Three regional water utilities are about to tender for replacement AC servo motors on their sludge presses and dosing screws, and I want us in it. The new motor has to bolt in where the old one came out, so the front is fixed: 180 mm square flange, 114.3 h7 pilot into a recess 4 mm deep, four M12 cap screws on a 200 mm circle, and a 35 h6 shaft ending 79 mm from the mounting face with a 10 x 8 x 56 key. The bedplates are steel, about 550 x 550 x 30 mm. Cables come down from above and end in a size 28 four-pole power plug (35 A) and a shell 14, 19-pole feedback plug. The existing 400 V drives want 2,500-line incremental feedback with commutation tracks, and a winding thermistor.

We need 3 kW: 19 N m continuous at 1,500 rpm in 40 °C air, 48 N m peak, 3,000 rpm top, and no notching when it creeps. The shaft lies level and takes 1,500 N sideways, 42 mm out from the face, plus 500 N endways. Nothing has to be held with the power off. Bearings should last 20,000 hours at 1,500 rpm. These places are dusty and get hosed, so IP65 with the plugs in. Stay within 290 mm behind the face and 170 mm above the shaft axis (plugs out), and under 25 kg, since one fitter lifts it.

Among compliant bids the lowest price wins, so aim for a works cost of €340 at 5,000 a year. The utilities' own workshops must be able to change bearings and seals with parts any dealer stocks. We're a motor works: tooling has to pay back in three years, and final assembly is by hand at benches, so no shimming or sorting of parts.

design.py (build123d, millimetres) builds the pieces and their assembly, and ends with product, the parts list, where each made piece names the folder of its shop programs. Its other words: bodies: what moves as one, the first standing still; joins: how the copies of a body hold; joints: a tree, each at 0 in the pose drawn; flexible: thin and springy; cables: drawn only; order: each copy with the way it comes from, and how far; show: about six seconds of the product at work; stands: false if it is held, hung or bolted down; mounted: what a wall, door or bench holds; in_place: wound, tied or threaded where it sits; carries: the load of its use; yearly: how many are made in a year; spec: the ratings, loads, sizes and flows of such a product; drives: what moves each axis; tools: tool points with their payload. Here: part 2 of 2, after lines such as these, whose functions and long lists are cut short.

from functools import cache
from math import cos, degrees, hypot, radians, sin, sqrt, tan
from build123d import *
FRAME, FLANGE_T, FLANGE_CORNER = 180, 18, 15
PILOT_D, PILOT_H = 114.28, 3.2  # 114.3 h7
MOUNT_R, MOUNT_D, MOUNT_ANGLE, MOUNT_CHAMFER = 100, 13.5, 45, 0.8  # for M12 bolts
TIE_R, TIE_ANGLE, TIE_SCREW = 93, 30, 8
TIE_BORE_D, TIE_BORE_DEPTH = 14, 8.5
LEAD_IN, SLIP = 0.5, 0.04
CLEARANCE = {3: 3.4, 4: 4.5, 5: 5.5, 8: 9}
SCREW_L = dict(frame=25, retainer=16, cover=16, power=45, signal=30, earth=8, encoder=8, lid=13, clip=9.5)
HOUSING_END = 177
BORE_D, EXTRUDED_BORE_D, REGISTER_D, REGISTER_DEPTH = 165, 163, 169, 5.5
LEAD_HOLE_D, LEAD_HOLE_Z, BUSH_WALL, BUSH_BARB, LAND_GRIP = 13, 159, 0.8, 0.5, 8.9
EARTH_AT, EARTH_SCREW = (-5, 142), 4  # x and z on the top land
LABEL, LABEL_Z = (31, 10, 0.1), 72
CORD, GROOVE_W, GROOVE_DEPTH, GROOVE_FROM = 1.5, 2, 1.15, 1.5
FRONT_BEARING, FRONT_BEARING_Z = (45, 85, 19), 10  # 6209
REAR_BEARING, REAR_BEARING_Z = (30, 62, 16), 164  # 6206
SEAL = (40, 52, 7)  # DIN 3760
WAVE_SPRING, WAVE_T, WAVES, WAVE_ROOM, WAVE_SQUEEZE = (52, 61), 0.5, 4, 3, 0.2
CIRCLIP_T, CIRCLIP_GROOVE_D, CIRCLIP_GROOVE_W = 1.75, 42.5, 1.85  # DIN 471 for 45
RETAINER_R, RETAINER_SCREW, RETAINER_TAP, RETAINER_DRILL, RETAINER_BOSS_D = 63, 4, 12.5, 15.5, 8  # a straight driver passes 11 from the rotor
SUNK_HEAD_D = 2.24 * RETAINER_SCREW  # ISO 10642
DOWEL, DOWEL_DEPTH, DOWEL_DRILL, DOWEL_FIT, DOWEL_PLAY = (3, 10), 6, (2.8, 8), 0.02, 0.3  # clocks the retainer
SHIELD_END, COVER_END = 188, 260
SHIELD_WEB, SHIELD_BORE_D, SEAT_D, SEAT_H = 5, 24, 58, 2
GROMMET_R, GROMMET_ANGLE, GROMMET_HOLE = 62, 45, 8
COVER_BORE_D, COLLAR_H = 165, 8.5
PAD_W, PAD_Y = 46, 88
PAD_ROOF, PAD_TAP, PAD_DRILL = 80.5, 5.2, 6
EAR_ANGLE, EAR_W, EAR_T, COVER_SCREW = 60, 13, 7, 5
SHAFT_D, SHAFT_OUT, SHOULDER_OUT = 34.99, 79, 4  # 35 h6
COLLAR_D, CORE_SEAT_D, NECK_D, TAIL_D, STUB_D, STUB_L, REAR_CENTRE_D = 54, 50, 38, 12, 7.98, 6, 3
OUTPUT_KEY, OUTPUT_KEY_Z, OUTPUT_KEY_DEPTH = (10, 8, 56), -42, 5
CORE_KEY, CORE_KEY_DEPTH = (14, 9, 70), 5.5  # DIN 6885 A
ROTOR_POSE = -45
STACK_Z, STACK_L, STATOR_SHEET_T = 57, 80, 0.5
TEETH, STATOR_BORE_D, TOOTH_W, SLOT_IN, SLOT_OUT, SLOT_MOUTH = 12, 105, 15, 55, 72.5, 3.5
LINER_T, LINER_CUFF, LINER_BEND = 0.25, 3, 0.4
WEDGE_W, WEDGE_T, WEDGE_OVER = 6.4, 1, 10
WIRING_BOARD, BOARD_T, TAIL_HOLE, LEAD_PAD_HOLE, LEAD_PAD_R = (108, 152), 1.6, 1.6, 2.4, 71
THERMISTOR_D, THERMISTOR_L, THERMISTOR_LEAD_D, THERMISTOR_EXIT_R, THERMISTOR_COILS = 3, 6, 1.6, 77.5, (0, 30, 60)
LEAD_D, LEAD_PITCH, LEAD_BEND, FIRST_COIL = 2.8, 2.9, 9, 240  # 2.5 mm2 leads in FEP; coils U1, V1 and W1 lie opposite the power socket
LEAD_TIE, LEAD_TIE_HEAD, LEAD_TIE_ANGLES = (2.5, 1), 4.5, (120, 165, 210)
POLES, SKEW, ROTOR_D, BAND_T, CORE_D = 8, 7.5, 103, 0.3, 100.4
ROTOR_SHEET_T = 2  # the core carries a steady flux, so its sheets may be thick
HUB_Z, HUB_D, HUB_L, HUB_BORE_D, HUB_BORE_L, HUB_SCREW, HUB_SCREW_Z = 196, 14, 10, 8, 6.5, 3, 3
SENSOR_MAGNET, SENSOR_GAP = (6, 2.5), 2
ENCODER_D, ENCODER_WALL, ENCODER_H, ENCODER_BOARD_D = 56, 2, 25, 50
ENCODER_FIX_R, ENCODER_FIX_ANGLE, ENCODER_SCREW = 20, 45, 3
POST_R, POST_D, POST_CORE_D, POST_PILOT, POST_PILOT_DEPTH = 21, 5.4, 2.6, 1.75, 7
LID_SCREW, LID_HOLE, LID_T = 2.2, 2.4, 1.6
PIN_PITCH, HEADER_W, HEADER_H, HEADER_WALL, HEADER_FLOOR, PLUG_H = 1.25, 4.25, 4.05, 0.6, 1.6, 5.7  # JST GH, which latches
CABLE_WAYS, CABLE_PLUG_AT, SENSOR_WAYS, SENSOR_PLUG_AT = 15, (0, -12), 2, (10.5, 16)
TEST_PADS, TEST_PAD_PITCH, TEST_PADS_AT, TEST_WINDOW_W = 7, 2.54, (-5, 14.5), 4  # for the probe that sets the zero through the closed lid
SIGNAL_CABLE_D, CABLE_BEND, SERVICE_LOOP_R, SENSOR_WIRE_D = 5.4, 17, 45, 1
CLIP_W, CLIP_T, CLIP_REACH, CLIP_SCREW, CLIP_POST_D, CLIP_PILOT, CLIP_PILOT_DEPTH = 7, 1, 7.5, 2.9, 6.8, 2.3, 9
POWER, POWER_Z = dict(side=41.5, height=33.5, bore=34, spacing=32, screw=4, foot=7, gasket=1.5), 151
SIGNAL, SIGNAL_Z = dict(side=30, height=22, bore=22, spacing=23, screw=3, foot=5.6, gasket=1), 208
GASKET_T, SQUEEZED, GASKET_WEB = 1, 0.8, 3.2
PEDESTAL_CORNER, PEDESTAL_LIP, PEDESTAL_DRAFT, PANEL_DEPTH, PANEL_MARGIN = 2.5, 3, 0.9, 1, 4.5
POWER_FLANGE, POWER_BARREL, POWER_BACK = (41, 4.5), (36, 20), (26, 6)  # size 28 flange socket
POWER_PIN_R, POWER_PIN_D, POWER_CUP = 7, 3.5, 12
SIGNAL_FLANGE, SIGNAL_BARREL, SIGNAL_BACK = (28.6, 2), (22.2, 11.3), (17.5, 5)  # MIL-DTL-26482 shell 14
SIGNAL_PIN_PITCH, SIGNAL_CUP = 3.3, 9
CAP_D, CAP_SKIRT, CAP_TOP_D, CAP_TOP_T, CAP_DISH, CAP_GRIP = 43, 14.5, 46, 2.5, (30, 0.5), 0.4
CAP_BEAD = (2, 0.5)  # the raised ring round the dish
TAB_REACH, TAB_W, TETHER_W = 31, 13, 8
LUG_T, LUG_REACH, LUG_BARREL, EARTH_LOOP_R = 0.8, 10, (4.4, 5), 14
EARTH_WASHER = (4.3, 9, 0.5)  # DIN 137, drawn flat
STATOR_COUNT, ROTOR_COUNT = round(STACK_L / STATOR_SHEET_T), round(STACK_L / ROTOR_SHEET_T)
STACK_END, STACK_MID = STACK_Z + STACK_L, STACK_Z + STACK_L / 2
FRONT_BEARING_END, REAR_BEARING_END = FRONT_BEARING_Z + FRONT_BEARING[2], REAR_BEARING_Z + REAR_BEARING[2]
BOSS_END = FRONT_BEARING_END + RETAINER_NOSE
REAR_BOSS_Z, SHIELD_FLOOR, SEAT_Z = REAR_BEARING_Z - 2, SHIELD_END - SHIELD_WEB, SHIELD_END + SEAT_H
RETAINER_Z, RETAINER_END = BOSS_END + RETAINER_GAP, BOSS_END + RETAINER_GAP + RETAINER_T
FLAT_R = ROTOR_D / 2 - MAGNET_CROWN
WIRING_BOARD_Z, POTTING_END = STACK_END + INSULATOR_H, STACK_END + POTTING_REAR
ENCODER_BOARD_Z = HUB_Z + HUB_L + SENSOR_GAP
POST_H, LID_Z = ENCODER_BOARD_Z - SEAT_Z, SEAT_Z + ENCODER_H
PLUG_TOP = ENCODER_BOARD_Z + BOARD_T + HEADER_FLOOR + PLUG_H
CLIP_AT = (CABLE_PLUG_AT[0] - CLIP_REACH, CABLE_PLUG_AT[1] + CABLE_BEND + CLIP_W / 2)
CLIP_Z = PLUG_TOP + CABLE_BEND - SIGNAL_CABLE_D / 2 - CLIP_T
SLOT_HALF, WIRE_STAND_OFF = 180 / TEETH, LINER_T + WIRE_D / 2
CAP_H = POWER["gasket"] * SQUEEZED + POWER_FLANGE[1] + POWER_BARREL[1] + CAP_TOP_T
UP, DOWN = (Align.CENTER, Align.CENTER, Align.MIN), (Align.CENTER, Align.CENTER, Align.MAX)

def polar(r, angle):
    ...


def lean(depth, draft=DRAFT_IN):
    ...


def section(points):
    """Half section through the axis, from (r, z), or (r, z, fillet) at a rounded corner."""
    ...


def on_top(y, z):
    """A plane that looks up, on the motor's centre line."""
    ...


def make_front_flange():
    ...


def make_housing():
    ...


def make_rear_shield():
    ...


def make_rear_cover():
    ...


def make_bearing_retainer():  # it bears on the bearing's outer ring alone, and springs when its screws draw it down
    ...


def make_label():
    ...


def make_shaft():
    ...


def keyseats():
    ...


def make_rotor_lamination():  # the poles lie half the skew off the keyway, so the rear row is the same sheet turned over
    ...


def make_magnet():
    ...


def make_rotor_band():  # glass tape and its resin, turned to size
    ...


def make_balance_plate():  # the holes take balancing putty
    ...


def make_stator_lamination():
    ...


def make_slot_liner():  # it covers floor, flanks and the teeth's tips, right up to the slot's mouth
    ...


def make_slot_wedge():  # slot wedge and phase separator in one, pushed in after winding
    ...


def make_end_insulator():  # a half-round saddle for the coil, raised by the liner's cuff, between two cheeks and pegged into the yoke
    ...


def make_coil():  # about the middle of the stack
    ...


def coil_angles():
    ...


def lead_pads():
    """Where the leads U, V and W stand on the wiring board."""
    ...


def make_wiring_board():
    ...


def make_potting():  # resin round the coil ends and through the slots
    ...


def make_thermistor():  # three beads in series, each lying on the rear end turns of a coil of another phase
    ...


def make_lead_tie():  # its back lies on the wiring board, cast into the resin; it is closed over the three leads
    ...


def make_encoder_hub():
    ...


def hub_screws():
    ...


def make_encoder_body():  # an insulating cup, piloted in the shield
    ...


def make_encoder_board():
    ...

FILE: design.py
def make_encoder_lid():  # its posts press the board onto the body's; a tall one carries the cable's clip
    top = CLIP_Z - LID_Z
    with BuildPart() as lid:
        with BuildSketch():
            Circle(ENCODER_D / 2)
            for ways, place in ((CABLE_WAYS, CABLE_PLUG_AT), (SENSOR_WAYS, SENSOR_PLUG_AT)):
                with Locations(place):
                    RectangleRounded(header_length(ways) + 3, HEADER_W + 3, 1, mode=Mode.SUBTRACT)
            with Locations(TEST_PADS_AT):
                RectangleRounded((TEST_PADS - 1) * TEST_PAD_PITCH + TEST_WINDOW_W, TEST_WINDOW_W, 1, mode=Mode.SUBTRACT)
        extrude(amount=LID_T)
        with Locations((*CLIP_AT, top)):
            Cone(CLIP_POST_D / 2 + lean(top - LID_T, 1), CLIP_POST_D / 2, top - LID_T, align=DOWN)
            Cone(CLIP_PILOT / 2 - 0.06, CLIP_PILOT / 2 + 0.06, CLIP_PILOT_DEPTH, align=DOWN, mode=Mode.SUBTRACT)
        with Locations(CLIP_AT):
            Cone(CLIP_POST_D / 2 - LID_T + 0.2, CLIP_POST_D / 2 - LID_T, top - CLIP_PILOT_DEPTH - LID_T, align=UP, mode=Mode.SUBTRACT)
        with PolarLocations(POST_R, 4):
            Cone(POST_D / 2 - 0.3, POST_D / 2 - 0.1, ENCODER_H - POST_H - BOARD_T, align=DOWN)
        with Locations((0, 0, LID_T)), PolarLocations(POST_R, 4):
            Cone(LID_HOLE / 2 + 0.1, LID_HOLE / 2, ENCODER_H - POST_H - BOARD_T + LID_T, align=DOWN, mode=Mode.SUBTRACT)
    return lid.part


def header_length(ways):
    return (ways - 1) * PIN_PITCH + 4.5


def plug_length(ways):
    return (ways + 1) * PIN_PITCH


def board_header(ways):  # with a slot for the plug's latch
    length = header_length(ways)
    with BuildPart() as header:
        Box(length, HEADER_W, HEADER_H, align=UP)
        with Locations((0, 0, HEADER_FLOOR)):
            Box(plug_length(ways), HEADER_W - 2 * HEADER_WALL, HEADER_H, align=UP, mode=Mode.SUBTRACT)
            with Locations((0, HEADER_W / 2)):
                Box(length / 4, 3 * HEADER_WALL, HEADER_H, align=UP, mode=Mode.SUBTRACT)
    return header.part


def crimp_plug(ways):  # with its latch
    with BuildPart() as plug:
        with BuildSketch(Plane.XY.offset(HEADER_FLOOR)):
            Rectangle(plug_length(ways), HEADER_W - 2 * HEADER_WALL)
            Rectangle(header_length(ways) / 4 - 0.2, HEADER_W / 2 + HEADER_WALL, align=(Align.CENTER, Align.MIN))
        extrude(amount=PLUG_H)
    return plug.part


def make_cable_clip():  # a P-clip, drawn shut on the cable's jacket
    r = SIGNAL_CABLE_D / 2
    with BuildPart() as clip:
        with BuildSketch(Plane.XZ):
            with Locations((-CLIP_W / 2, 0)):
                Rectangle(CLIP_REACH + CLIP_W / 2, 2 * CLIP_T, align=(Align.MIN, Align.MIN))
            with Locations((CLIP_REACH, r + CLIP_T)):
                Circle(r + CLIP_T)
                Circle(r, mode=Mode.SUBTRACT)
        extrude(amount=CLIP_W / 2, both=True)
        Hole(CLIP_SCREW / 2 + 0.15)
    return clip.part


# ---------------------------------------------------------------- connector stations

def pedestal(side, height, bore, spacing, screw, foot, gasket):
    """Corner posts with sunk panels between them; the feet at both ends stop the gaskets at their squeeze."""
    with BuildPart() as post:
        with BuildSketch():
            RectangleRounded(side, side, PEDESTAL_CORNER)
        extrude(amount=height, taper=PEDESTAL_DRAFT)
        with BuildSketch(Plane.XY.offset(PEDESTAL_LIP)):
            with PolarLocations(side / 2 - PANEL_DEPTH, 4):
                RectangleRounded(PANEL_MARGIN, side - 2 * PANEL_MARGIN, PANEL_DEPTH, align=(Align.MIN, Align.CENTER))
        extrude(amount=height, taper=-PEDESTAL_DRAFT, mode=Mode.SUBTRACT)
        Cone(bore / 2, bore / 2 - lean(height), height, align=UP, mode=Mode.SUBTRACT)
        with GridLocations(spacing, spacing, 2, 2):
            Cone(foot / 2 - 0.1, foot / 2, GASKET_T * SQUEEZED, align=DOWN)
            with Locations((0, 0, height)):
                Cone(foot / 2, foot / 2 - 0.1, gasket * SQUEEZED, align=UP)
    return post.part


def make_power_pedestal():
    with BuildPart() as post:
        add(pedestal(**POWER))
        with GridLocations(POWER["spacing"], POWER["spacing"], 2, 2):
            Hole(CLEARANCE[POWER["screw"]] / 2)
    return post.part


def make_signal_pedestal():
    with BuildPart() as post:
        add(pedestal(**SIGNAL))
        with GridLocations(SIGNAL["spacing"], SIGNAL["spacing"], 2, 2):
            Hole(CLEARANCE[SIGNAL["screw"]] / 2)
    return post.part


def gasket_outline(station):
    """A square with its corners cut back to pass inside the pedestal's feet."""
    diagonal = station["spacing"] / sqrt(2) - station["foot"] / 2
    with BuildSketch() as outline:
        Rectangle(station["side"] - 1, station["side"] - 1)
        Rectangle(2 * diagonal, 2 * diagonal, rotation=45, mode=Mode.INTERSECT)
        fillet(outline.vertices(), 1)
        Circle(diagonal - GASKET_WEB, mode=Mode.SUBTRACT)
    return outline.sketch


def make_power_gasket():
    with BuildPart() as gasket:
        extrude(gasket_outline(POWER), GASKET_T)
    return gasket.part


def make_signal_gasket():
    with BuildPart() as gasket:
        extrude(gasket_outline(SIGNAL), GASKET_T)
    return gasket.part


def make_socket_cap():
    """Cap, pull tab, tether and the power socket's gasket in one moulding."""
    under, loop, ring = CAP_H - CAP_TOP_T, -CAP_TOP_D / 2, CAP_DISH[0] / 2
    with BuildPart() as cap:
        extrude(gasket_outline(POWER), POWER["gasket"])
        revolve(section([(0, under), ((POWER_BARREL[0] - CAP_GRIP) / 2, under), ((POWER_BARREL[0] - CAP_GRIP) / 2, under - CAP_SKIRT + 1),
                         (POWER_BARREL[0] / 2 + LEAD_IN, under - CAP_SKIRT), (CAP_D / 2, under - CAP_SKIRT, 0.8), (CAP_D / 2 - 0.7, under),
                         (CAP_TOP_D / 2, under), (CAP_TOP_D / 2, CAP_H, 1), (ring + CAP_BEAD[0] + LEAD_IN, CAP_H), (ring + CAP_BEAD[0], CAP_H + CAP_BEAD[1]),
                         (ring + 1, CAP_H + CAP_BEAD[1]), (ring, CAP_H - CAP_DISH[1]), (0, CAP_H - CAP_DISH[1])]), Axis.Z)
        with BuildSketch(Plane.XY.offset(under)) as tab:
            Polygon((CAP_DISH[0] / 2 + 2, -TAB_W), (TAB_REACH, -TAB_W / 2), (TAB_REACH, TAB_W / 2), (CAP_DISH[0] / 2 + 2, TAB_W), align=None)
            fillet(tab.vertices().group_by(Axis.X)[-1], 3)
        extrude(amount=CAP_TOP_T - CAP_DISH[1])
        with BuildSketch(Plane.XZ):
            outer, inner = CAP_H - CAP_DISH[1], under - POWER["gasket"] * SQUEEZED
            with Locations((loop, outer / 2)):
                Circle(outer / 2)
                Rectangle(outer, outer, align=(Align.MIN, Align.CENTER), mode=Mode.SUBTRACT)
                Rectangle(TETHER_W / 2, outer, align=(Align.MIN, Align.CENTER))
            with Locations((loop, under - inner / 2)):
                Circle(inner / 2, mode=Mode.SUBTRACT)
                Rectangle(TETHER_W, inner, align=(Align.MIN, Align.CENTER), mode=Mode.SUBTRACT)
        extrude(amount=TETHER_W / 2, both=True)
    return cap.part


def flange_socket(station, flange, barrel, back, pins, pin_d, cup):
    """Shell with its key, insert, and pins that end in solder cups."""
    top = flange[1] + barrel[1]
    with BuildPart() as socket:
        with BuildSketch():
            RectangleRounded(flange[0], flange[0], PEDESTAL_CORNER)
            with GridLocations(station["spacing"], station["spacing"], 2, 2):
                Circle(CLEARANCE[station["screw"]] / 2, mode=Mode.SUBTRACT)
        extrude(amount=flange[1])
        revolve(section([(0, -back[1]), (back[0] / 2, -back[1]), (back[0] / 2, 0), (barrel[0] / 2, 0), (barrel[0] / 2, top - LEAD_IN), (barrel[0] / 2 - LEAD_IN, top),
                         (back[0] / 2 + 0.5, top), (back[0] / 2 + 0.5, flange[1] + 2), (0, flange[1] + 2)]), Axis.Z)
        with Locations((0, back[0] / 2, flange[1])):
            Box(2.4, 2.4, barrel[1] - 1, align=UP)
        with Locations((0, 0, -cup)), Locations(pins):
            Cylinder(pin_d / 2, cup + top - 3, align=UP)
    return socket.part


def power_pins():
    """U, V, W and earth."""
    return [polar(POWER_PIN_R, angle) for angle in (180, 270, 0, 90)]


def make_power_socket():
    return flange_socket(POWER, POWER_FLANGE, POWER_BARREL, POWER_BACK, power_pins(), POWER_PIN_D, POWER_CUP)


def make_signal_socket():
    rings = ((1, 0), (2, 0), (sqrt(3), 30))
    pins = [(0, 0)] + [polar(SIGNAL_PIN_PITCH * r, start + 60 * k) for r, start in rings for k in range(6)]
    return flange_socket(SIGNAL, SIGNAL_FLANGE, SIGNAL_BARREL, SIGNAL_BACK, pins, 1, SIGNAL_CUP)


def make_earth_lug():
    with BuildPart() as lug:
        with BuildSketch():
            Circle(EARTH_SCREW)
            Rectangle(LUG_REACH - 1, 3, align=(Align.MIN, Align.CENTER))
            Circle(EARTH_SCREW / 2 + 0.15, mode=Mode.SUBTRACT)
        extrude(amount=LUG_T)
        with Locations((LUG_REACH, 0, LUG_BARREL[0] / 2 + 0.1)):
            Cylinder(LUG_BARREL[0] / 2, LUG_BARREL[1], rotation=(0, 90, 0), align=DOWN)
    return lug.part


def make_earth_washer():
    with BuildPart() as washer:
        Cylinder(EARTH_WASHER[1] / 2, EARTH_WASHER[2], align=UP)
        Hole(EARTH_WASHER[0] / 2)
    return washer.part


def make_lead_bush():  # slit, with a barb that catches behind the wall
    r, bore, grip = LEAD_HOLE_D / 2 - 0.05, LEAD_HOLE_D / 2 - BUSH_WALL, LAND_GRIP
    with BuildPart() as bush:
        revolve(section([(bore, 1.2, 0.5), (r + BUSH_WALL, 1.2), (r + BUSH_WALL, 0), (r, 0), (r, -grip), (r + BUSH_BARB, -grip),
                         (r - 0.2, -grip - 1), (bore, -grip - 1)]), Axis.Z)
        with Locations((0, 0, -2)), PolarLocations(0, 2, 45, 180):
            Box(2 * LEAD_HOLE_D, 1, grip, align=DOWN, mode=Mode.SUBTRACT)
    return bush.part


def make_grommet():
    r, lip = GROMMET_HOLE / 2, 1.5
    with BuildPart() as grommet:
        revolve(section([(r - lip, -lip), (r + lip, -lip, 1), (r + lip, 0), (r, 0), (r, SHIELD_WEB), (r + lip, SHIELD_WEB),
                         (r + lip, SHIELD_WEB + lip, 1), (r - lip, SHIELD_WEB + lip)]), Axis.Z)
    return grommet.part


# ---------------------------------------------------------------- standard parts

def bearing_ring(size, outer):
    """One ring of a shielded ball bearing; the outer one carries the shields and the row of balls, drawn as a ring."""
    bore, rim, width = size[0] / 2, size[1] / 2, size[2]
    pitch, ball = (bore + rim) / 2, 0.3 * (rim - bore)
    land, edge = pitch - 0.7 * ball, pitch + 0.7 * ball
    with BuildPart() as ring:
        if outer:
            revolve(section([(edge, 0), (rim, 0, 1), (rim, width, 1), (edge, width)]), Axis.Z)
            with BuildSketch(Plane.XZ):
                with Locations((land + 0.2, width / 2)), GridLocations(1, width - 1.6, 1, 2):
                    Rectangle(edge - land, 0.5, align=(Align.MIN, Align.CENTER))
            revolve(axis=Axis.Z)
            with Locations((0, 0, width / 2)):
                Torus(pitch, ball)
        else:
            revolve(section([(bore, 0, 1), (land, 0), (land, width), (bore, width, 1)]), Axis.Z)
            with Locations((0, 0, width / 2)):
                Torus(pitch, ball + 0.02, mode=Mode.SUBTRACT)
    return ring.part


def make_lip_seal():
    shaft, rim, width = SEAL[0] / 2, SEAL[1] / 2, SEAL[2]
    with BuildPart() as seal:
        revolve(section([(rim, 0, 0.6), (rim, width - 0.8), (rim - 0.4, width), (rim - 1.6, width), (rim - 1.6, 2.8), (shaft + 2, 2.8), (shaft + 2, width - 1),
                         (shaft + 0.6, width - 1), (shaft - 0.2, width - 2.2), (shaft + 0.7, 2.6), (shaft + 0.2, 1.2), (rim - 3.6, 1.2), (rim - 2.8, 0)]), Axis.Z)
    return seal.part


def make_circlip():
    r = CIRCLIP_GROOVE_D / 2
    with BuildPart() as clip:
        with BuildSketch():
            with Locations((-1, 0)):
                Circle(r + 3.7)
            with Locations((r + 2.5, 0)):
                RectangleRounded(8, 15, 2.5)
            Circle(r, mode=Mode.SUBTRACT)
            Rectangle(2 * r, 3, align=(Align.MIN, Align.CENTER), mode=Mode.SUBTRACT)
            with Locations((r + 3.3, 0)), GridLocations(1, 9, 1, 2):
                Circle(1.25, mode=Mode.SUBTRACT)
        extrude(amount=CIRCLIP_T)
    return clip.part


def make_wave_spring():  # 4.5 high when free, it gives 120 N in its room; it is drawn only a little taller than that room
    rise = (WAVE_ROOM + 2 * WAVE_SQUEEZE - WAVE_T) / 2
    turns = [360 * k / (8 * WAVES) for k in range(8 * WAVES)]
    rims = [Edge.make_spline([Vector(*polar(d / 2, a), rise * (1 + cos(radians(WAVES * a)))) for a in turns], periodic=True) for d in WAVE_SPRING]
    with BuildPart() as spring:
        add(Solid.extrude(Face.make_surface_from_curves(*rims), (0, 0, WAVE_T)))
    return spring.part


def parallel_key(width, height, length):
    with BuildPart() as key:
        with BuildSketch(Plane.YZ):
            SlotOverall(length, width, rotation=90)
        extrude(amount=height)
        chamfer(key.edges().filter_by(Plane.YZ), min(0.4, width / 15))
    return key.part


def o_ring(spigot_d):
    with BuildPart() as ring:
        Torus((spigot_d - CORD) / 2, CORD / 2)
    return ring.part


def cap_screw(d, length):
    head, key = {3: (5.5, 2.5), 4: (7, 3), 5: (8.5, 4), 8: (13, 6)}[d]
    with BuildPart() as screw:
        revolve(section([(0, -length), (0.4 * d, -length), (d / 2, 0.1 * d - length), (d / 2, 0), (head / 2, 0), (head / 2, 0.9 * d), (0.45 * head, d), (0, d)]), Axis.Z)
        with BuildSketch(Plane.XY.offset(d)):
            RegularPolygon(key / 2, 6, major_radius=False)
        extrude(amount=-0.55 * d, mode=Mode.SUBTRACT)
    return screw.part


def make_retainer_screw():
    d, length, head = RETAINER_SCREW, SCREW_L["retainer"], SUNK_HEAD_D / 2
    with BuildPart() as screw:
        revolve(section([(0, -length), (0.4 * d, -length), (d / 2, 0.1 * d - length), (d / 2, d / 2 - head), (head, 0), (0, 0)]), Axis.Z)
        with BuildSketch():
            RegularPolygon(1.25, 6, major_radius=False)
        extrude(amount=-1.7, mode=Mode.SUBTRACT)
    return screw.part


def make_dowel():
    with BuildPart() as pin:
        Cylinder(DOWEL[0] / 2, DOWEL[1], align=UP)
        chamfer(pin.edges().filter_by(GeomType.CIRCLE), 0.3)
    return pin.part


def make_signal_screw():  # a button head, which leaves 9.6 of the socket's barrel free for the plug's nut
    d, length = SIGNAL["screw"], SCREW_L["signal"]
    with BuildPart() as screw:
        revolve(section([(0, -length), (0.4 * d, -length), (d / 2, 0.1 * d - length), (d / 2, 0), (0.95 * d, 0), (0.95 * d, 0.3), (0.6 * d, 0.55 * d, 1.2), (0, 0.55 * d)]), Axis.Z)
        with BuildSketch(Plane.XY.offset(0.55 * d)):
            RegularPolygon(1, 6, major_radius=False)
        extrude(amount=-1.1, mode=Mode.SUBTRACT)
    return screw.part


def make_set_screw():
    with BuildPart() as screw:
        Cylinder(HUB_SCREW / 2, HUB_SCREW, align=DOWN)
        chamfer(screw.edges().sort_by(Axis.Z)[0], 0.35)
        with BuildSketch():
            RegularPolygon(0.75, 6, major_radius=False)
        extrude(amount=-1.2, mode=Mode.SUBTRACT)
    return screw.part


def pan_screw(d, length, tapping=False):
    head, height = {2.2: (4.2, 1.8), 2.9: (5.5, 2.4), 4: (8, 3.1)}[d]
    tip, point = (0.1 * d, 0.8 * d) if tapping else (0.4 * d, 0.1 * d)
    with BuildPart() as screw:
        revolve(section([(0, -length), (tip, -length), (d / 2, point - length), (d / 2, 0), (head / 2, 0), (head / 2, height, height / 2), (0, height)]), Axis.Z)
        with BuildSketch(Plane.XY.offset(height)):
            Rectangle(d, d / 4)
            Rectangle(d / 4, d)
        extrude(amount=-0.55 * height, mode=Mode.SUBTRACT)
    return screw.part


def make_sensor_magnet():
    with BuildPart() as magnet:
        Cylinder(SENSOR_MAGNET[0] / 2, SENSOR_MAGNET[1], align=UP)
        chamfer(magnet.edges().filter_by(GeomType.CIRCLE), 0.15)
    return magnet.part


# ---------------------------------------------------------------- assembly

MOTOR = Plane(origin=(0, 0, FRAME / 2), x_dir=(-1, 0, 0), z_dir=(0, 1, 0)).location
ROTOR = MOTOR * Rot(0, 0, ROTOR_POSE)
OVER = Rot(180, 0, 0)
POWER_LAND, SIGNAL_LAND = on_top(FRAME / 2, POWER_Z).location, on_top(PAD_Y, SIGNAL_Z).location
EARTH = on_top(FRAME / 2, EARTH_AT[1]).location * Pos(EARTH_AT[0], 0)


def at(z, base=MOTOR):
    return base * Pos(0, 0, z)


def ring_of(r, count, start, z, base=MOTOR):
    return [at(z, base) * place for place in PolarLocations(r, count, start)]


def socket_seat(station):
    """Height of a socket's flange over the land."""
    return (GASKET_T + station["gasket"]) * SQUEEZED + station["height"]


def station_screws(land, station, flange):
    return [at(socket_seat(station) + flange[1], MOTOR * land) * place for place in GridLocations(station["spacing"], station["spacing"], 2, 2)]


if __name__ == "__main__":
    stator_sheet, rotor_sheet, coil, liner, insulator = make_stator_lamination(), make_rotor_lamination(), make_coil(), make_slot_liner(), make_end_insulator()
    magnet, plate, joint_ring, signal_gasket = make_magnet(), make_balance_plate(), o_ring(REGISTER_D), make_signal_gasket()
    tie_screw, retainer_screw, cover_screw = cap_screw(TIE_SCREW, SCREW_L["frame"]), make_retainer_screw(), cap_screw(COVER_SCREW, SCREW_L["cover"])
    power_screw, signal_screw = pan_screw(POWER["screw"], SCREW_L["power"]), make_signal_screw()
    wedge, lead_tie = make_slot_wedge(), make_lead_tie()
    encoder_screw, set_screw, lid_screw = cap_screw(ENCODER_SCREW, SCREW_L["encoder"]), make_set_screw(), pan_screw(LID_SCREW, SCREW_L["lid"], tapping=True)
    groove = GROOVE_FROM + GROOVE_W / 2
    sink = GASKET_T * (SQUEEZED - 1) / 2
    power, signal = MOTOR * POWER_LAND, MOTOR * SIGNAL_LAND
    cable_plug, sensor_plug = (at(ENCODER_BOARD_Z + BOARD_T) * Pos(*place) for place in (CABLE_PLUG_AT, SENSOR_PLUG_AT))
    rotor_sheets = [at(STACK_Z + k * ROTOR_SHEET_T, ROTOR) if k < ROTOR_COUNT / 2 else at(STACK_Z + (k + 1) * ROTOR_SHEET_T, ROTOR) * OVER for k in range(ROTOR_COUNT)]
    magnets = ring_of(FLAT_R, POLES, SKEW / 2, STACK_Z, ROTOR) + ring_of(FLAT_R, POLES, -SKEW / 2, STACK_MID, ROTOR)
    insulators = [place * OVER for place in ring_of(0, TEETH, FIRST_COIL, STACK_Z)] + ring_of(0, TEETH, FIRST_COIL, STACK_END)
    tie_screws = [place * OVER for place in ring_of(TIE_R, 4, TIE_ANGLE, TIE_BORE_DEPTH)] + ring_of(TIE_R, 4, TIE_ANGLE, SHIELD_END)
    assembly = Compound(children=[
        MOTOR * make_housing(),  # Housing-1
        MOTOR * make_front_flange(),  # Front flange-1
        MOTOR * make_rear_shield(),  # Rear shield-1
        MOTOR * make_rear_cover(),  # Rear cover-1
        MOTOR * make_bearing_retainer(),  # Bearing retainer-1
        *[place * tie_screw for place in tie_screws],  # Frame screw
        *[place * retainer_screw for place in ring_of(RETAINER_R, 4, MOUNT_ANGLE, RETAINER_END)],  # Retainer screw
        at(BOSS_END - DOWEL_DEPTH) * Pos(RETAINER_R, 0) * make_dowel(),  # Retainer dowel-1
        *[place * cover_screw for place in ring_of(TIE_R, 4, EAR_ANGLE, SHIELD_END + EAR_T)],  # Cover screw
        *[at(z) * joint_ring for z in (FLANGE_T + groove, HOUSING_END - groove)],  # Housing O-ring
        at(SHIELD_END + groove) * o_ring(COVER_BORE_D),  # Cover O-ring-1
        at(-PILOT_H) * make_lip_seal(),  # Lip seal-1
        at(FRONT_BEARING_Z) * bearing_ring(FRONT_BEARING, True),  # Front bearing outer ring-1
        at(FRONT_BEARING_Z) * bearing_ring(FRONT_BEARING, False),  # Front bearing inner ring-1
        at(REAR_BEARING_Z) * bearing_ring(REAR_BEARING, True),  # Rear bearing outer ring-1
        at(REAR_BEARING_Z) * bearing_ring(REAR_BEARING, False),  # Rear bearing inner ring-1
        at(REAR_BEARING_END - WAVE_SQUEEZE) * make_wave_spring(),  # Wave spring-1
        at(FRONT_BEARING_Z - CIRCLIP_T, ROTOR) * make_circlip(),  # Circlip-1
        ROTOR * make_shaft(),  # Shaft-1
        at(OUTPUT_KEY_Z, ROTOR) * Pos(keyseats()[0][1], 0) * parallel_key(*OUTPUT_KEY),  # Output key-1
        at(STACK_MID, ROTOR) * Pos(keyseats()[1][1], 0) * parallel_key(*CORE_KEY),  # Core key-1
        *[place * plate for place in (at(STACK_Z, ROTOR) * OVER, at(STACK_END, ROTOR))],  # Balance plate
        *[place * rotor_sheet for place in rotor_sheets],  # Rotor lamination
        *[place * magnet for place in magnets],  # Magnet
        at(STACK_Z, ROTOR) * make_rotor_band(),  # Rotor band-1
        *[at(STACK_Z + k * STATOR_SHEET_T) * stator_sheet for k in range(STATOR_COUNT)],  # Stator lamination
        *[place * liner for place in ring_of(0, TEETH, FIRST_COIL + SLOT_HALF, STACK_Z - LINER_CUFF)],  # Slot liner
        *[place * insulator for place in insulators],  # End insulator
        *[place * coil for place in ring_of(0, TEETH, FIRST_COIL, STACK_MID)],  # Coil
        *[place * wedge for place in ring_of(0, TEETH, FIRST_COIL + SLOT_HALF, STACK_MID)],  # Slot wedge
        at(WIRING_BOARD_Z) * make_wiring_board(),  # Wiring board-1
        at(STACK_END) * make_thermistor(),  # Thermistor-1
        *[at(WIRING_BOARD_Z + BOARD_T) * Rot(0, 0, angle) * lead_tie for angle in LEAD_TIE_ANGLES],  # Lead tie
        at(STACK_MID) * make_potting(),  # Potting-1
        at(SHIELD_FLOOR) * Pos(*polar(GROMMET_R, GROMMET_ANGLE)) * make_grommet(),  # Grommet-1
        at(HUB_Z, ROTOR) * make_encoder_hub(),  # Encoder hub-1
        at(HUB_Z + HUB_L - SENSOR_MAGNET[1], ROTOR) * make_sensor_magnet(),  # Sensor magnet-1
        *[at(HUB_Z, ROTOR) * place * Pos(0, 0, HUB_SCREW - (HUB_D - STUB_D) / 2) * set_screw for place in hub_screws()],  # Hub screw
        at(SEAT_Z) * make_encoder_body(),  # Encoder body-1
        *[place * encoder_screw for place in ring_of(ENCODER_FIX_R, 2, ENCODER_FIX_ANGLE, SEAT_Z + ENCODER_WALL)],  # Encoder screw
        at(ENCODER_BOARD_Z) * make_encoder_board(),  # Encoder board-1
        cable_plug * board_header(CABLE_WAYS),  # Encoder header-1
        cable_plug * crimp_plug(CABLE_WAYS),  # Encoder plug-1
        sensor_plug * board_header(SENSOR_WAYS),  # Thermistor header-1
        sensor_plug * crimp_plug(SENSOR_WAYS),  # Thermistor plug-1
        at(LID_Z) * make_encoder_lid(),  # Encoder lid-1
        *[place * lid_screw for place in ring_of(POST_R, 4, 0, LID_Z + LID_T)],  # Lid screw
        at(CLIP_Z) * Pos(*CLIP_AT) * make_cable_clip(),  # Cable clip-1
        at(CLIP_Z + 2 * CLIP_T) * Pos(*CLIP_AT) * pan_screw(CLIP_SCREW, SCREW_L["clip"], tapping=True),  # Clip screw-1
        MOTOR * on_top(FRAME / 2, LEAD_HOLE_Z).location * make_lead_bush(),  # Lead bush-1
        MOTOR * EARTH * make_earth_lug(),  # Earth lug-1
        at(LUG_T, MOTOR * EARTH) * make_earth_washer(),  # Earth washer-1
        at(LUG_T + EARTH_WASHER[2], MOTOR * EARTH) * cap_screw(EARTH_SCREW, SCREW_L["earth"]),  # Earth screw-1
        at(sink, power) * make_power_gasket(),  # Power gasket-1
        at(GASKET_T * SQUEEZED, power) * make_power_pedestal(),  # Power pedestal-1
        at(GASKET_T * SQUEEZED + POWER["height"], power) * Rot(0, 0, 180) * make_socket_cap(),  # Socket cap-1
        at(socket_seat(POWER), power) * make_power_socket(),  # Power socket-1
        *[place * power_screw for place in station_screws(POWER_LAND, POWER, POWER_FLANGE)],  # Power screw
        *[at(z + sink, signal) * signal_gasket for z in (0, GASKET_T * SQUEEZED + SIGNAL["height"])],  # Signal gasket
        at(GASKET_T * SQUEEZED, signal) * make_signal_pedestal(),  # Signal pedestal-1
        at(socket_seat(SIGNAL), signal) * make_signal_socket(),  # Signal socket-1
        *[place * signal_screw for place in station_screws(SIGNAL_LAND, SIGNAL, SIGNAL_FLANGE)],  # Signal screw
        MOTOR * on_top(FRAME / 2, LABEL_Z).location * make_label(),  # Label-1
    ])


def copies(name, count, first=1):
    return [f"{name}-{k}" for k in range(first, first + count)]


def put(names, way, travel, **how):
    return {"put": names if isinstance(names, list) else [names], "from": list(way), "travel": travel, **how}


def made(folder, material, finish, **more):
    return {"folder": folder, "material": material, "finish": finish, **more}


def world(x, y, z):
    return [-x, z, FRAME / 2 + y]


def radial(angle):
    x, y = polar(1, angle)
    return [-x, 0, y]


def cable(d, finish, *points):
    """Points are (place, direction), as seen from the rear."""
    return {"d": d, "finish": finish, "through": [["frame", world(*place), [-way[0], way[2], way[1]]] for place, way in points]}


def clockwise(r, angle, z):
    """A point of a cable that runs round the motor's axis."""
    return (*polar(r, angle), z), (*polar(1, angle - 90), 0)


def phase_lead(k, finish):
    """The leads run side by side round the potting, 12 outside the rotor, under three ties. The socket is wired before the rotor goes in:
    with the ties open the leads cut across the bore, which gives 40 or more to lift the socket and solder it."""
    pad, (pin_x, pin_y) = coil_angles()[k], power_pins()[k]
    r, x, z, bend = LEAD_PAD_R - k * LEAD_PITCH, (k - 1) * LEAD_PITCH, POTTING_END + LEAD_PITCH / 2, LEAD_BEND + k * LEAD_PITCH
    step, up = degrees(LEAD_BEND / LEAD_PAD_R), (0, 1, 0)
    y = sqrt((r + bend)**2 - (x - bend)**2)  # where the bend into the bush ends
    leaves = Vector(1, 0).get_angle(Vector(x - bend, y))
    along = [clockwise(r, angle, z) for angle in range(pad - SLOT_STEP, round(leaves), -SLOT_STEP)]
    hole, cup = Vector(x, FRAME / 2 + 1, z), Vector(pin_x, POWER_CUPS, POWER_Z - pin_y)
    return cable(LEAD_D, finish, ((*lead_pads()[k], WIRING_BOARD_Z + BOARD_T), (0, 0, 1)), ((*lead_pads()[k], POTTING_END), (0, 0, 1)),
                 clockwise(LEAD_PAD_R, pad - step, POTTING_END + LEAD_BEND), *along, clockwise(r, leaves, z), ((x, y, z), up), (tuple(hole), up), (tuple(cup), up))


def earth_lead():
    """One open turn round the phase leads, inside the pedestal: 60 of slack, so that it is the last lead to come taut."""
    def turn(angle, height, rise):
        (x, v), (way_x, way_v) = polar(EARTH_LOOP_R, angle), polar(1, angle - 90)
        return (x, FRAME / 2 + height, POWER_Z - v), (way_x, rise, -way_v)

    return cable(LEAD_D, "#9acd32 plastic", ((EARTH_AT[0] + LUG_REACH, FRAME / 2 + LUG_BARREL[0] / 2, EARTH_AT[1]), (1, 0, 0)),
                 turn(0, 3, 0.05), turn(-45, 3.5, 0.05), turn(-90, 4, 0.05), turn(-135, 5, 0.2),
                 ((-POWER_PIN_R - 1, FRAME / 2 + 12, POWER_Z - 5), (1, 0.5, -0.5)), ((0, POWER_CUPS, POWER_Z - POWER_PIN_R), (0, 1, 0)))

def signal_cable():
    """From the latched plug through the clip, then a service loop in the cover: 250 of slack, to plug it in with the cover lying beside the motor."""
    x, y, z, r, up = CABLE_PLUG_AT[0], CLIP_AT[1] + CLIP_W / 2, PLUG_TOP + CABLE_BEND, SERVICE_LOOP_R, (0, 1, 0)
    return cable(SIGNAL_CABLE_D, "black rubber", ((*CABLE_PLUG_AT, PLUG_TOP), (0, 0, 1)), ((x, y - CLIP_W, z), up), ((x, y, z), up),
                 ((-r / 2, y + r / 2, z), (-1, 0, 0)), ((-r, y, z), (0, -1, 0)), ((0, -r, (z + SIGNAL_Z) / 2), (1, 0, -0.25)), ((r, 0, SIGNAL_Z), up),
                 ((r / 2, PAD_ROOF / 2, SIGNAL_Z), (-1, 0.6, 0)), ((0, PAD_ROOF, SIGNAL_Z), up), ((0, SIGNAL_CUPS, SIGNAL_Z), up))


def sensor_wire(side):
    start, hole = (Vector(r, -side * SENSOR_WIRE_D / 2).rotate(Axis.Z, GROMMET_ANGLE) for r in (THERMISTOR_EXIT_R, GROMMET_R))
    end = Vector(*SENSOR_PLUG_AT) + (side * PIN_PITCH / 2, 0)
    crown = (hole + end) / 2 + (0, 0, PLUG_TOP + (end - hole).length / 2 + side * SENSOR_WIRE_D)
    return cable(SENSOR_WIRE_D, "white plastic", ((start.X, start.Y, POTTING_END), (0, 0, 1)), ((hole.X, hole.Y, SHIELD_FLOOR - 3), (0, 0, 1)),
                 ((hole.X, hole.Y, PLUG_TOP), (0, 0, 1)), (tuple(crown), tuple((end - hole).normalized())), ((end.X, end.Y, PLUG_TOP), (0, 0, -1)))


FRONT, REAR, TOP = (0, -1, 0), (0, 1, 0), (0, 0, 1)
POWER_CUPS = FRAME / 2 + socket_seat(POWER) - POWER_CUP
SIGNAL_CUPS = PAD_Y + socket_seat(SIGNAL) - SIGNAL_CUP
SLOT_STEP = 360 // TEETH
STATOR_SHEETS, ROTOR_SHEETS = copies("Stator lamination", STATOR_COUNT), copies("Rotor lamination", ROTOR_COUNT)
MAGNETS, COILS, WEDGES, LEAD_TIES = copies("Magnet", 2 * POLES), copies("Coil", TEETH), copies("Slot wedge", TEETH), copies("Lead tie", len(LEAD_TIE_ANGLES))
BLACK = "#221d20 paint"

product = {
    "name": "AC servo motor, 180 frame, 3 kW",
    "yearly": 5000,
    "pieces": {
        "Housing": made("housing", "aluminium 6063-T6", BLACK),
        "Front flange": made("front_flange", "aluminium A380", "aluminium"),  # only its turned faces are bare, the rest is painted black
        "Rear shield": made("rear_shield", "aluminium A380", BLACK),
        "Rear cover": made("rear_cover", "aluminium A380", BLACK),
        "Bearing retainer": made("bearing_retainer", "aluminium 6061-T6", "aluminium"),
        "Shaft": made("shaft", "steel C45", "steel"),
        "Balance plate": made("balance_plate", "aluminium 6061-T6", "aluminium"),
        "Rotor lamination": made("rotor_lamination", "steel DC01", "steel"),
        "Stator lamination": made("stator_lamination", "electrical steel M400-50A", "steel"),  # EN 10106, each sheet insulated from the next
        "Slot liner": made("slot_liner", "PET", "#e8e2cf plastic"),
        "Slot wedge": made("slot_wedge", "PPS-GF40", "#c9b27c plastic"),
        "End insulator": made("end_insulator", "PA6-GF30 V0", "#d9cfa8 plastic"),
        "Coil": made("coil", "copper", "copper", flexible=True),  # soft wire, grade 2 enamel
        "Wiring board": made("wiring_board", "FR4", "green"),
        "Encoder hub": made("encoder_hub", "brass C360", "brass"),
        "Encoder body": made("encoder_body", "PBT-GF30 V0", "black plastic"),
        "Encoder board": made("encoder_board", "FR4", "green"),
        "Encoder lid": made("encoder_lid", "PBT-GF30 V0", "black plastic"),
        "Power pedestal": made("power_pedestal", "aluminium A380", BLACK),
        "Signal pedestal": made("signal_pedestal", "aluminium A380", BLACK),
        "Power gasket": made("power_gasket", "rubber NBR", "black rubber"),
        "Signal gasket": made("signal_gasket", "rubber NBR", "black rubber"),
        "Socket cap": made("socket_cap", "rubber NBR", "black rubber"),
        "Label": made("label", "PET", "#dcdde0 plastic"),
        "Magnet": {"bought": "NdFeB loaf magnet N38UH 40 x 32 x 5", "material": "neodymium", "finish": "nickel", "grams": 38},
        # Band and potting are bought as tape and resin, and are drawn as cured
        "Rotor band": {"bought": "resin-impregnated glass banding tape, class H", "material": "glass fibre", "finish": "#b9a66a plastic", "grams": 32},
        "Potting": {"bought": "epoxy potting resin, class H", "material": "epoxy resin", "finish": "#d8d2c4 plastic", "grams": 500},
        "Thermistor": {"bought": "triple PTC thermistor DIN 44082, 130 C", "finish": "blue plastic", "grams": 1},
        "Front bearing outer ring": {"bought": "ball bearing 6209-2Z, 45 x 85 x 19", "material": "steel", "finish": "steel", "grams": 290},
        "Front bearing inner ring": {"bought": "ball bearing 6209-2Z, 45 x 85 x 19", "material": "steel", "finish": "steel", "grams": 130},
        "Rear bearing outer ring": {"bought": "ball bearing 6206-2Z, 30 x 62 x 16", "material": "steel", "finish": "steel", "grams": 140},
        "Rear bearing inner ring": {"bought": "ball bearing 6206-2Z, 30 x 62 x 16", "material": "steel", "finish": "steel", "grams": 60},
        "Lip seal": {"bought": "radial shaft seal DIN 3760 AS 40 x 52 x 7 NBR", "material": "rubber NBR", "finish": "black rubber", "grams": 12},
        "Housing O-ring": {"bought": f"ORING {REGISTER_D - 2 * CORD:g}x{CORD}", "material": "rubber NBR"},
        "Cover O-ring": {"bought": f"ORING {COVER_BORE_D - 2 * CORD:g}x{CORD}", "material": "rubber NBR"},
        "Wave spring": {"bought": "wave spring washer for a 62 bore, 52 x 61 x 0.5, 4.5 free", "material": "spring steel", "finish": "blackened steel", "grams": 3, "flexible": True},
        "Circlip": {"bought": "circlip DIN 471 45 x 1.75", "material": "spring steel", "finish": "blackened steel", "grams": 8, "flexible": True},
        "Output key": {"bought": "parallel key DIN 6885 A 10 x 8 x 56", "material": "steel", "finish": "steel", "grams": 34},
        "Core key": {"bought": "parallel key DIN 6885 A 14 x 9 x 70", "material": "steel", "finish": "steel", "grams": 66},
        "Sensor magnet": {"bought": "MAGNET 6x2.5"},  # magnetised across its diameter
        "Encoder header": {"bought": "board header and latching crimp plug JST GH, 15 ways, 1.25 pitch, 1 A", "material": "PA6", "finish": "#efe9d8 plastic", "grams": 0.6},
        "Encoder plug": {"bought": "board header and latching crimp plug JST GH, 15 ways, 1.25 pitch, 1 A", "material": "PA6", "finish": "white plastic", "grams": 0.4},
        "Thermistor header": {"bought": "board header and latching crimp plug JST GH, 2 ways, 1.25 pitch, 1 A", "material": "PA6", "finish": "#efe9d8 plastic", "grams": 0.1},
        "Thermistor plug": {"bought": "board header and latching crimp plug JST GH, 2 ways, 1.25 pitch, 1 A", "material": "PA6", "finish": "white plastic", "grams": 0.1},
        "Power socket": {"bought": "circular flange socket, size 28, 4 pins, 500 V 35 A, IP67", "material": "zinc", "finish": BLACK, "grams": 70},
        "Signal socket": {"bought": "circular flange socket MIL-DTL-26482 14-19, 19 pins, 7.5 A, IP67", "material": "aluminium", "finish": BLACK, "grams": 15},
        "Earth lug": {"bought": "ring lug M4, 2.5 mm2", "material": "copper", "finish": "tin", "grams": 1},
        "Lead bush": {"bought": "nylon snap bush for a 13 hole in a wall to 8.9", "material": "PA6", "finish": "black plastic", "grams": 0.4},
        "Lead tie": {"bought": "cable tie 2.5 x 100, heat-stabilised", "material": "PA6", "finish": "white plastic", "grams": 0.2},
        "Cable clip": {"bought": "nylon P-clip for a 5.4 cable", "material": "PA6", "finish": "white plastic", "grams": 0.4},
        "Grommet": {"bought": "rubber grommet for an 8 hole in a 5 wall", "material": "rubber NBR", "finish": "black rubber", "grams": 0.5},
        "Frame screw": {"bought": f"ISO4762 M{TIE_SCREW}x{SCREW_L['frame']}", "finish": "blackened steel"},
        "Retainer screw": {"bought": f"ISO10642 M{RETAINER_SCREW}x{SCREW_L['retainer']}", "finish": "stainless steel"},  # A4, which the magnets don't pull
        "Retainer dowel": {"bought": f"ISO2338 {DOWEL[0]}x{DOWEL[1]}"},
        "Cover screw": {"bought": f"ISO4762 M{COVER_SCREW}x{SCREW_L['cover']}", "finish": "blackened steel"},
        "Power screw": {"bought": f"ISO7045 M{POWER['screw']}x{SCREW_L['power']}", "finish": "blackened steel"},
        "Signal screw": {"bought": f"ISO7380 M{SIGNAL['screw']}x{SCREW_L['signal']}", "finish": "blackened steel"},
        "Earth screw": {"bought": f"ISO4762 M{EARTH_SCREW}x{SCREW_L['earth']}"},
        "Earth washer": {"bought": f"DIN137 M{EARTH_SCREW}"},
        "Encoder screw": {"bought": f"ISO4762 M{ENCODER_SCREW}x{SCREW_L['encoder']}"},
        "Hub screw": {"bought": "ISO4026 M3x3"},
        "Lid screw": {"bought": f"TAPPING {LID_SCREW}x{SCREW_L['lid']}"},
        "Clip screw": {"bought": f"TAPPING {CLIP_SCREW}x{SCREW_L['clip']}"},
    },
    "bodies": {
        "frame": ["Housing-1"],
        "rotor": ["Shaft-1", "Output key-1", "Core key-1", *copies("Balance plate", 2), *ROTOR_SHEETS, *MAGNETS, "Rotor band-1", "Circlip-1",
                  "Front bearing inner ring-1", "Rear bearing inner ring-1", "Encoder hub-1", "Sensor magnet-1", *copies("Hub screw", 2)],
    },
    # Every machine screw but the earth screw goes in with thread locker, which is not listed as a join
    "joins": [
        *[[sheet, "Housing-1", "press"] for sheet in STATOR_SHEETS],  # shrink fit
        *[[a, b, "weld"] for a, b in zip(STATOR_SHEETS, STATOR_SHEETS[1:])],  # laser seams along the grooves in the stack's back
        *[[coil, "Wiring board-1", "solder"] for coil in COILS],
        *[[name, "Potting-1", "glue"] for name in (*COILS, *WEDGES, *LEAD_TIES, *copies("End insulator", 2 * TEETH), "Wiring board-1", "Thermistor-1")],
        ["Retainer dowel-1", "Front flange-1", "press"],
        *[[name, "Shaft-1", "press"] for name in (*ROTOR_SHEETS, *copies("Balance plate", 2), "Front bearing inner ring-1", "Rear bearing inner ring-1")],
        *[[name, "Shaft-1", "press"] for name in ("Output key-1", "Core key-1")],  # tight in P9 seats, which are drawn at the keys' width
        *[[name, ROTOR_SHEETS[ROTOR_COUNT // 4 + k // POLES * ROTOR_COUNT // 2], "glue"] for k, name in enumerate(MAGNETS)],
        *[[name, "Rotor band-1", "glue"] for name in MAGNETS],
        ["Circlip-1", "Shaft-1", "snap"],
        ["Housing O-ring-1", "Front flange-1", "press"],  # each O-ring is only stretched into its groove, and its bore squeezes it by 22%
        ["Housing O-ring-2", "Rear shield-1", "press"],
        ["Cover O-ring-1", "Rear shield-1", "press"],
        ["Lip seal-1", "Front flange-1", "press"],
        ["Sensor magnet-1", "Encoder hub-1", "glue"],
        ["Encoder header-1", "Encoder board-1", "solder"],
        ["Thermistor header-1", "Encoder board-1", "solder"],
        ["Lead bush-1", "Housing-1", "snap"],
        ["Socket cap-1", "Power socket-1", "press"],
        ["Label-1", "Housing-1", "glue"],
    ],
    "joints": [{"name": "shaft", "type": "hinge", "on": "frame", "moves": "rotor", "at": world(0, 0, 0), "axis": [0, 1, 0]}],
    "drives": [{"joint": "shaft", "by": ["Coil-1", "Magnet-1"], "rated": 19, "peak": 48, "speed": 3000 * 6, "brake": False}],
    "tools": [{"on": "Shaft-1", "at": world(0, 0, OUTPUT_KEY_Z), "payload_kg": 150}],
    # Rails; the drive, with its stop button and safe torque off, stands in a cabinet of its own.
    #   Protective earth: power socket, green and yellow lead, lug, spring washer and screw on a spot of the housing that is masked from the paint.
    #   5 V, 0.3 A from the drive: signal socket, shielded cable, plug, encoder board; A, B, Z (2500 lines), U, V and W return in it as RS-422 pairs.
    #   Thermistor, a bead on each phase: two wires through the shield's grommet to a plug on the encoder board, then by the cable's 15th core and its 0 V to the drive's PTC input.
    #   The drive has the fuses and limits the current. No brake and no fan. The signal cable's cores fan out at plug and socket
    "cables": [
        phase_lead(0, "red plastic"),
        phase_lead(1, "white plastic"),
        phase_lead(2, "blue plastic"),
        earth_lead(),
        signal_cable(),
        sensor_wire(1),
        sensor_wire(-1),
    ],
    "order": [
        {"group": "stator", "steps": [
            {"put": STATOR_SHEETS[:1]},
            *[put(sheet, REAR, 2) for sheet in STATOR_SHEETS[1:]],
            put(copies("Slot liner", TEETH), REAR, STACK_L + 5),
            put(copies("End insulator", TEETH), FRONT, 10),
            put(copies("End insulator", TEETH, TEETH + 1), REAR, 10),
            *[{"put": [coil], "in_place": "wound"} for coil in COILS],
            put(WEDGES, REAR, STACK_L + 3 * WEDGE_OVER),
            put("Thermistor-1", REAR, 15),
            put("Wiring board-1", REAR, 10),
            put(LEAD_TIES, REAR, 10),
            {"put": ["Potting-1"], "in_place": "poured"}]},
        {"group": "rotor", "steps": [
            {"put": ["Shaft-1"]},
            put("Balance plate-1", REAR, 160),
            put("Core key-1", radial(ROTOR_POSE), 15),
            *[put(sheet, REAR, 150) for sheet in ROTOR_SHEETS],
            put("Balance plate-2", REAR, 70),
            *[put(name, radial(ROTOR_POSE + k * 360 / POLES + (SKEW if k < POLES else -SKEW) / 2), 10) for k, name in enumerate(MAGNETS)],
            {"put": ["Rotor band-1"], "in_place": "wound"},
            put(["Rear bearing inner ring-1", "Rear bearing outer ring-1"], REAR, 45),
            put("Bearing retainer-1", FRONT, 120),
            put(["Front bearing inner ring-1", "Front bearing outer ring-1"], FRONT, 115),
            put("Circlip-1", FRONT, 95),
            {"group": "flange", "steps": [{"put": ["Front flange-1"]}, put("Retainer dowel-1", REAR, 15)]},
            put("@flange", FRONT, 115),
            put(copies("Retainer screw", 4), REAR, 20),
            put("Housing O-ring-1", REAR, 190)]},
        {"put": ["Housing-1"]},
        put("@stator", FRONT, 155),  # into the hot housing, on a mandrel that clocks it by the slots' mouths
        put("Lead bush-1", TOP, 15),
        put("Earth lug-1", TOP, 15),
        put("Earth washer-1", TOP, 15),
        put("Earth screw-1", TOP, 15),
        put("Power gasket-1", TOP, 15),
        put("Power pedestal-1", TOP, 15),
        # The cap's gasket goes under the socket now; the cap itself is pushed on once the screws are tight
        {"group": "socket", "steps": [{"put": ["Power socket-1"]}, {"put": ["Socket cap-1"], "in_place": "opened"}]},
        put("@socket", TOP, 20),
        put(copies("Power screw", 4), TOP, 50),
        # The slack of the phase leads is now drawn back and the ties are closed, in plain view
        put("@rotor", FRONT, 190),
        put(copies("Frame screw", 4), FRONT, 40),
        {"group": "shield", "steps": [
            {"put": ["Rear shield-1"]},
            put("Grommet-1", REAR, 15),
            put("Housing O-ring-2", FRONT, 20),
            put("Cover O-ring-1", REAR, 15),
            put("Wave spring-1", FRONT, 25)]},
        put("@shield", REAR, 45),
        put(copies("Frame screw", 4, 5), REAR, 30),
        put("Lip seal-1", FRONT, 90),
        put("Output key-1", radial(ROTOR_POSE), 15),
        put("Encoder hub-1", REAR, 10),
        put("Sensor magnet-1", REAR, 5),
        put("Hub screw-1", radial(ROTOR_POSE), 6),
        put("Hub screw-2", radial(ROTOR_POSE + 90), 6),
        put("Encoder body-1", REAR, 25),
        put(copies("Encoder screw", 2), REAR, 35),
        {"group": "board", "steps": [{"put": ["Encoder board-1"]}, put(["Encoder header-1", "Thermistor header-1"], REAR, 5)]},
        put("@board", REAR, 15),
        put("Encoder lid-1", REAR, 10),
        put(copies("Lid screw", 4), REAR, 15),
        # Current in two phases holds the rotor while a probe on the test pads writes the zero; the sensor then calibrates itself on a run.
        # The harness comes soldered to its socket, and its plug is passed down through gaskets, pedestal and cover.
        {"group": "cover", "steps": [
            {"put": ["Rear cover-1"]},
            put("Signal gasket-1", TOP, 10),
            put("Signal pedestal-1", TOP, 10),
            put("Signal gasket-2", TOP, 10),
            put("Signal socket-1", TOP, 15),
            put(copies("Signal screw", 4), TOP, 35)]},
        put(["Encoder plug-1", "Thermistor plug-1"], REAR, 10),
        put("Cable clip-1", REAR, 10),
        put("Clip screw-1", REAR, 15),
        put("@cover", REAR, 60),
        put(copies("Cover screw", 4), REAR, 20),
        put("Label-1", TOP, 5),
    ],
    "show": [{"move": {"shaft": 180}, "seconds": 1}, {"move": {"shaft": 90}, "seconds": 0.8},
             {"move": {"shaft": 1440}, "seconds": 3, "steady": True}, {"move": {"shaft": 1080}, "seconds": 1.2}],
    "carries": [{"on": ["Shaft-1"], "newtons": 1500}],
    "stands": False,
    "mounted": ["Front flange-1"],
    "spec": {
        "grams": 20000,
        "size": [FRAME, SHAFT_OUT + COVER_END, 243],
        "mates": [["Front flange-1", f"PCD {2 * MOUNT_R}"]],
        "volts": 400, "watts": 3000, "ip": 65,  # with both plugs mated
        "loads": [{"joint": "shaft", "newton_metres": 48}, {"on": "Shaft-1", "newtons": 500, "way": [0, 1, 0], "at": world(0, 0, -SHAFT_OUT)}],
    },
}
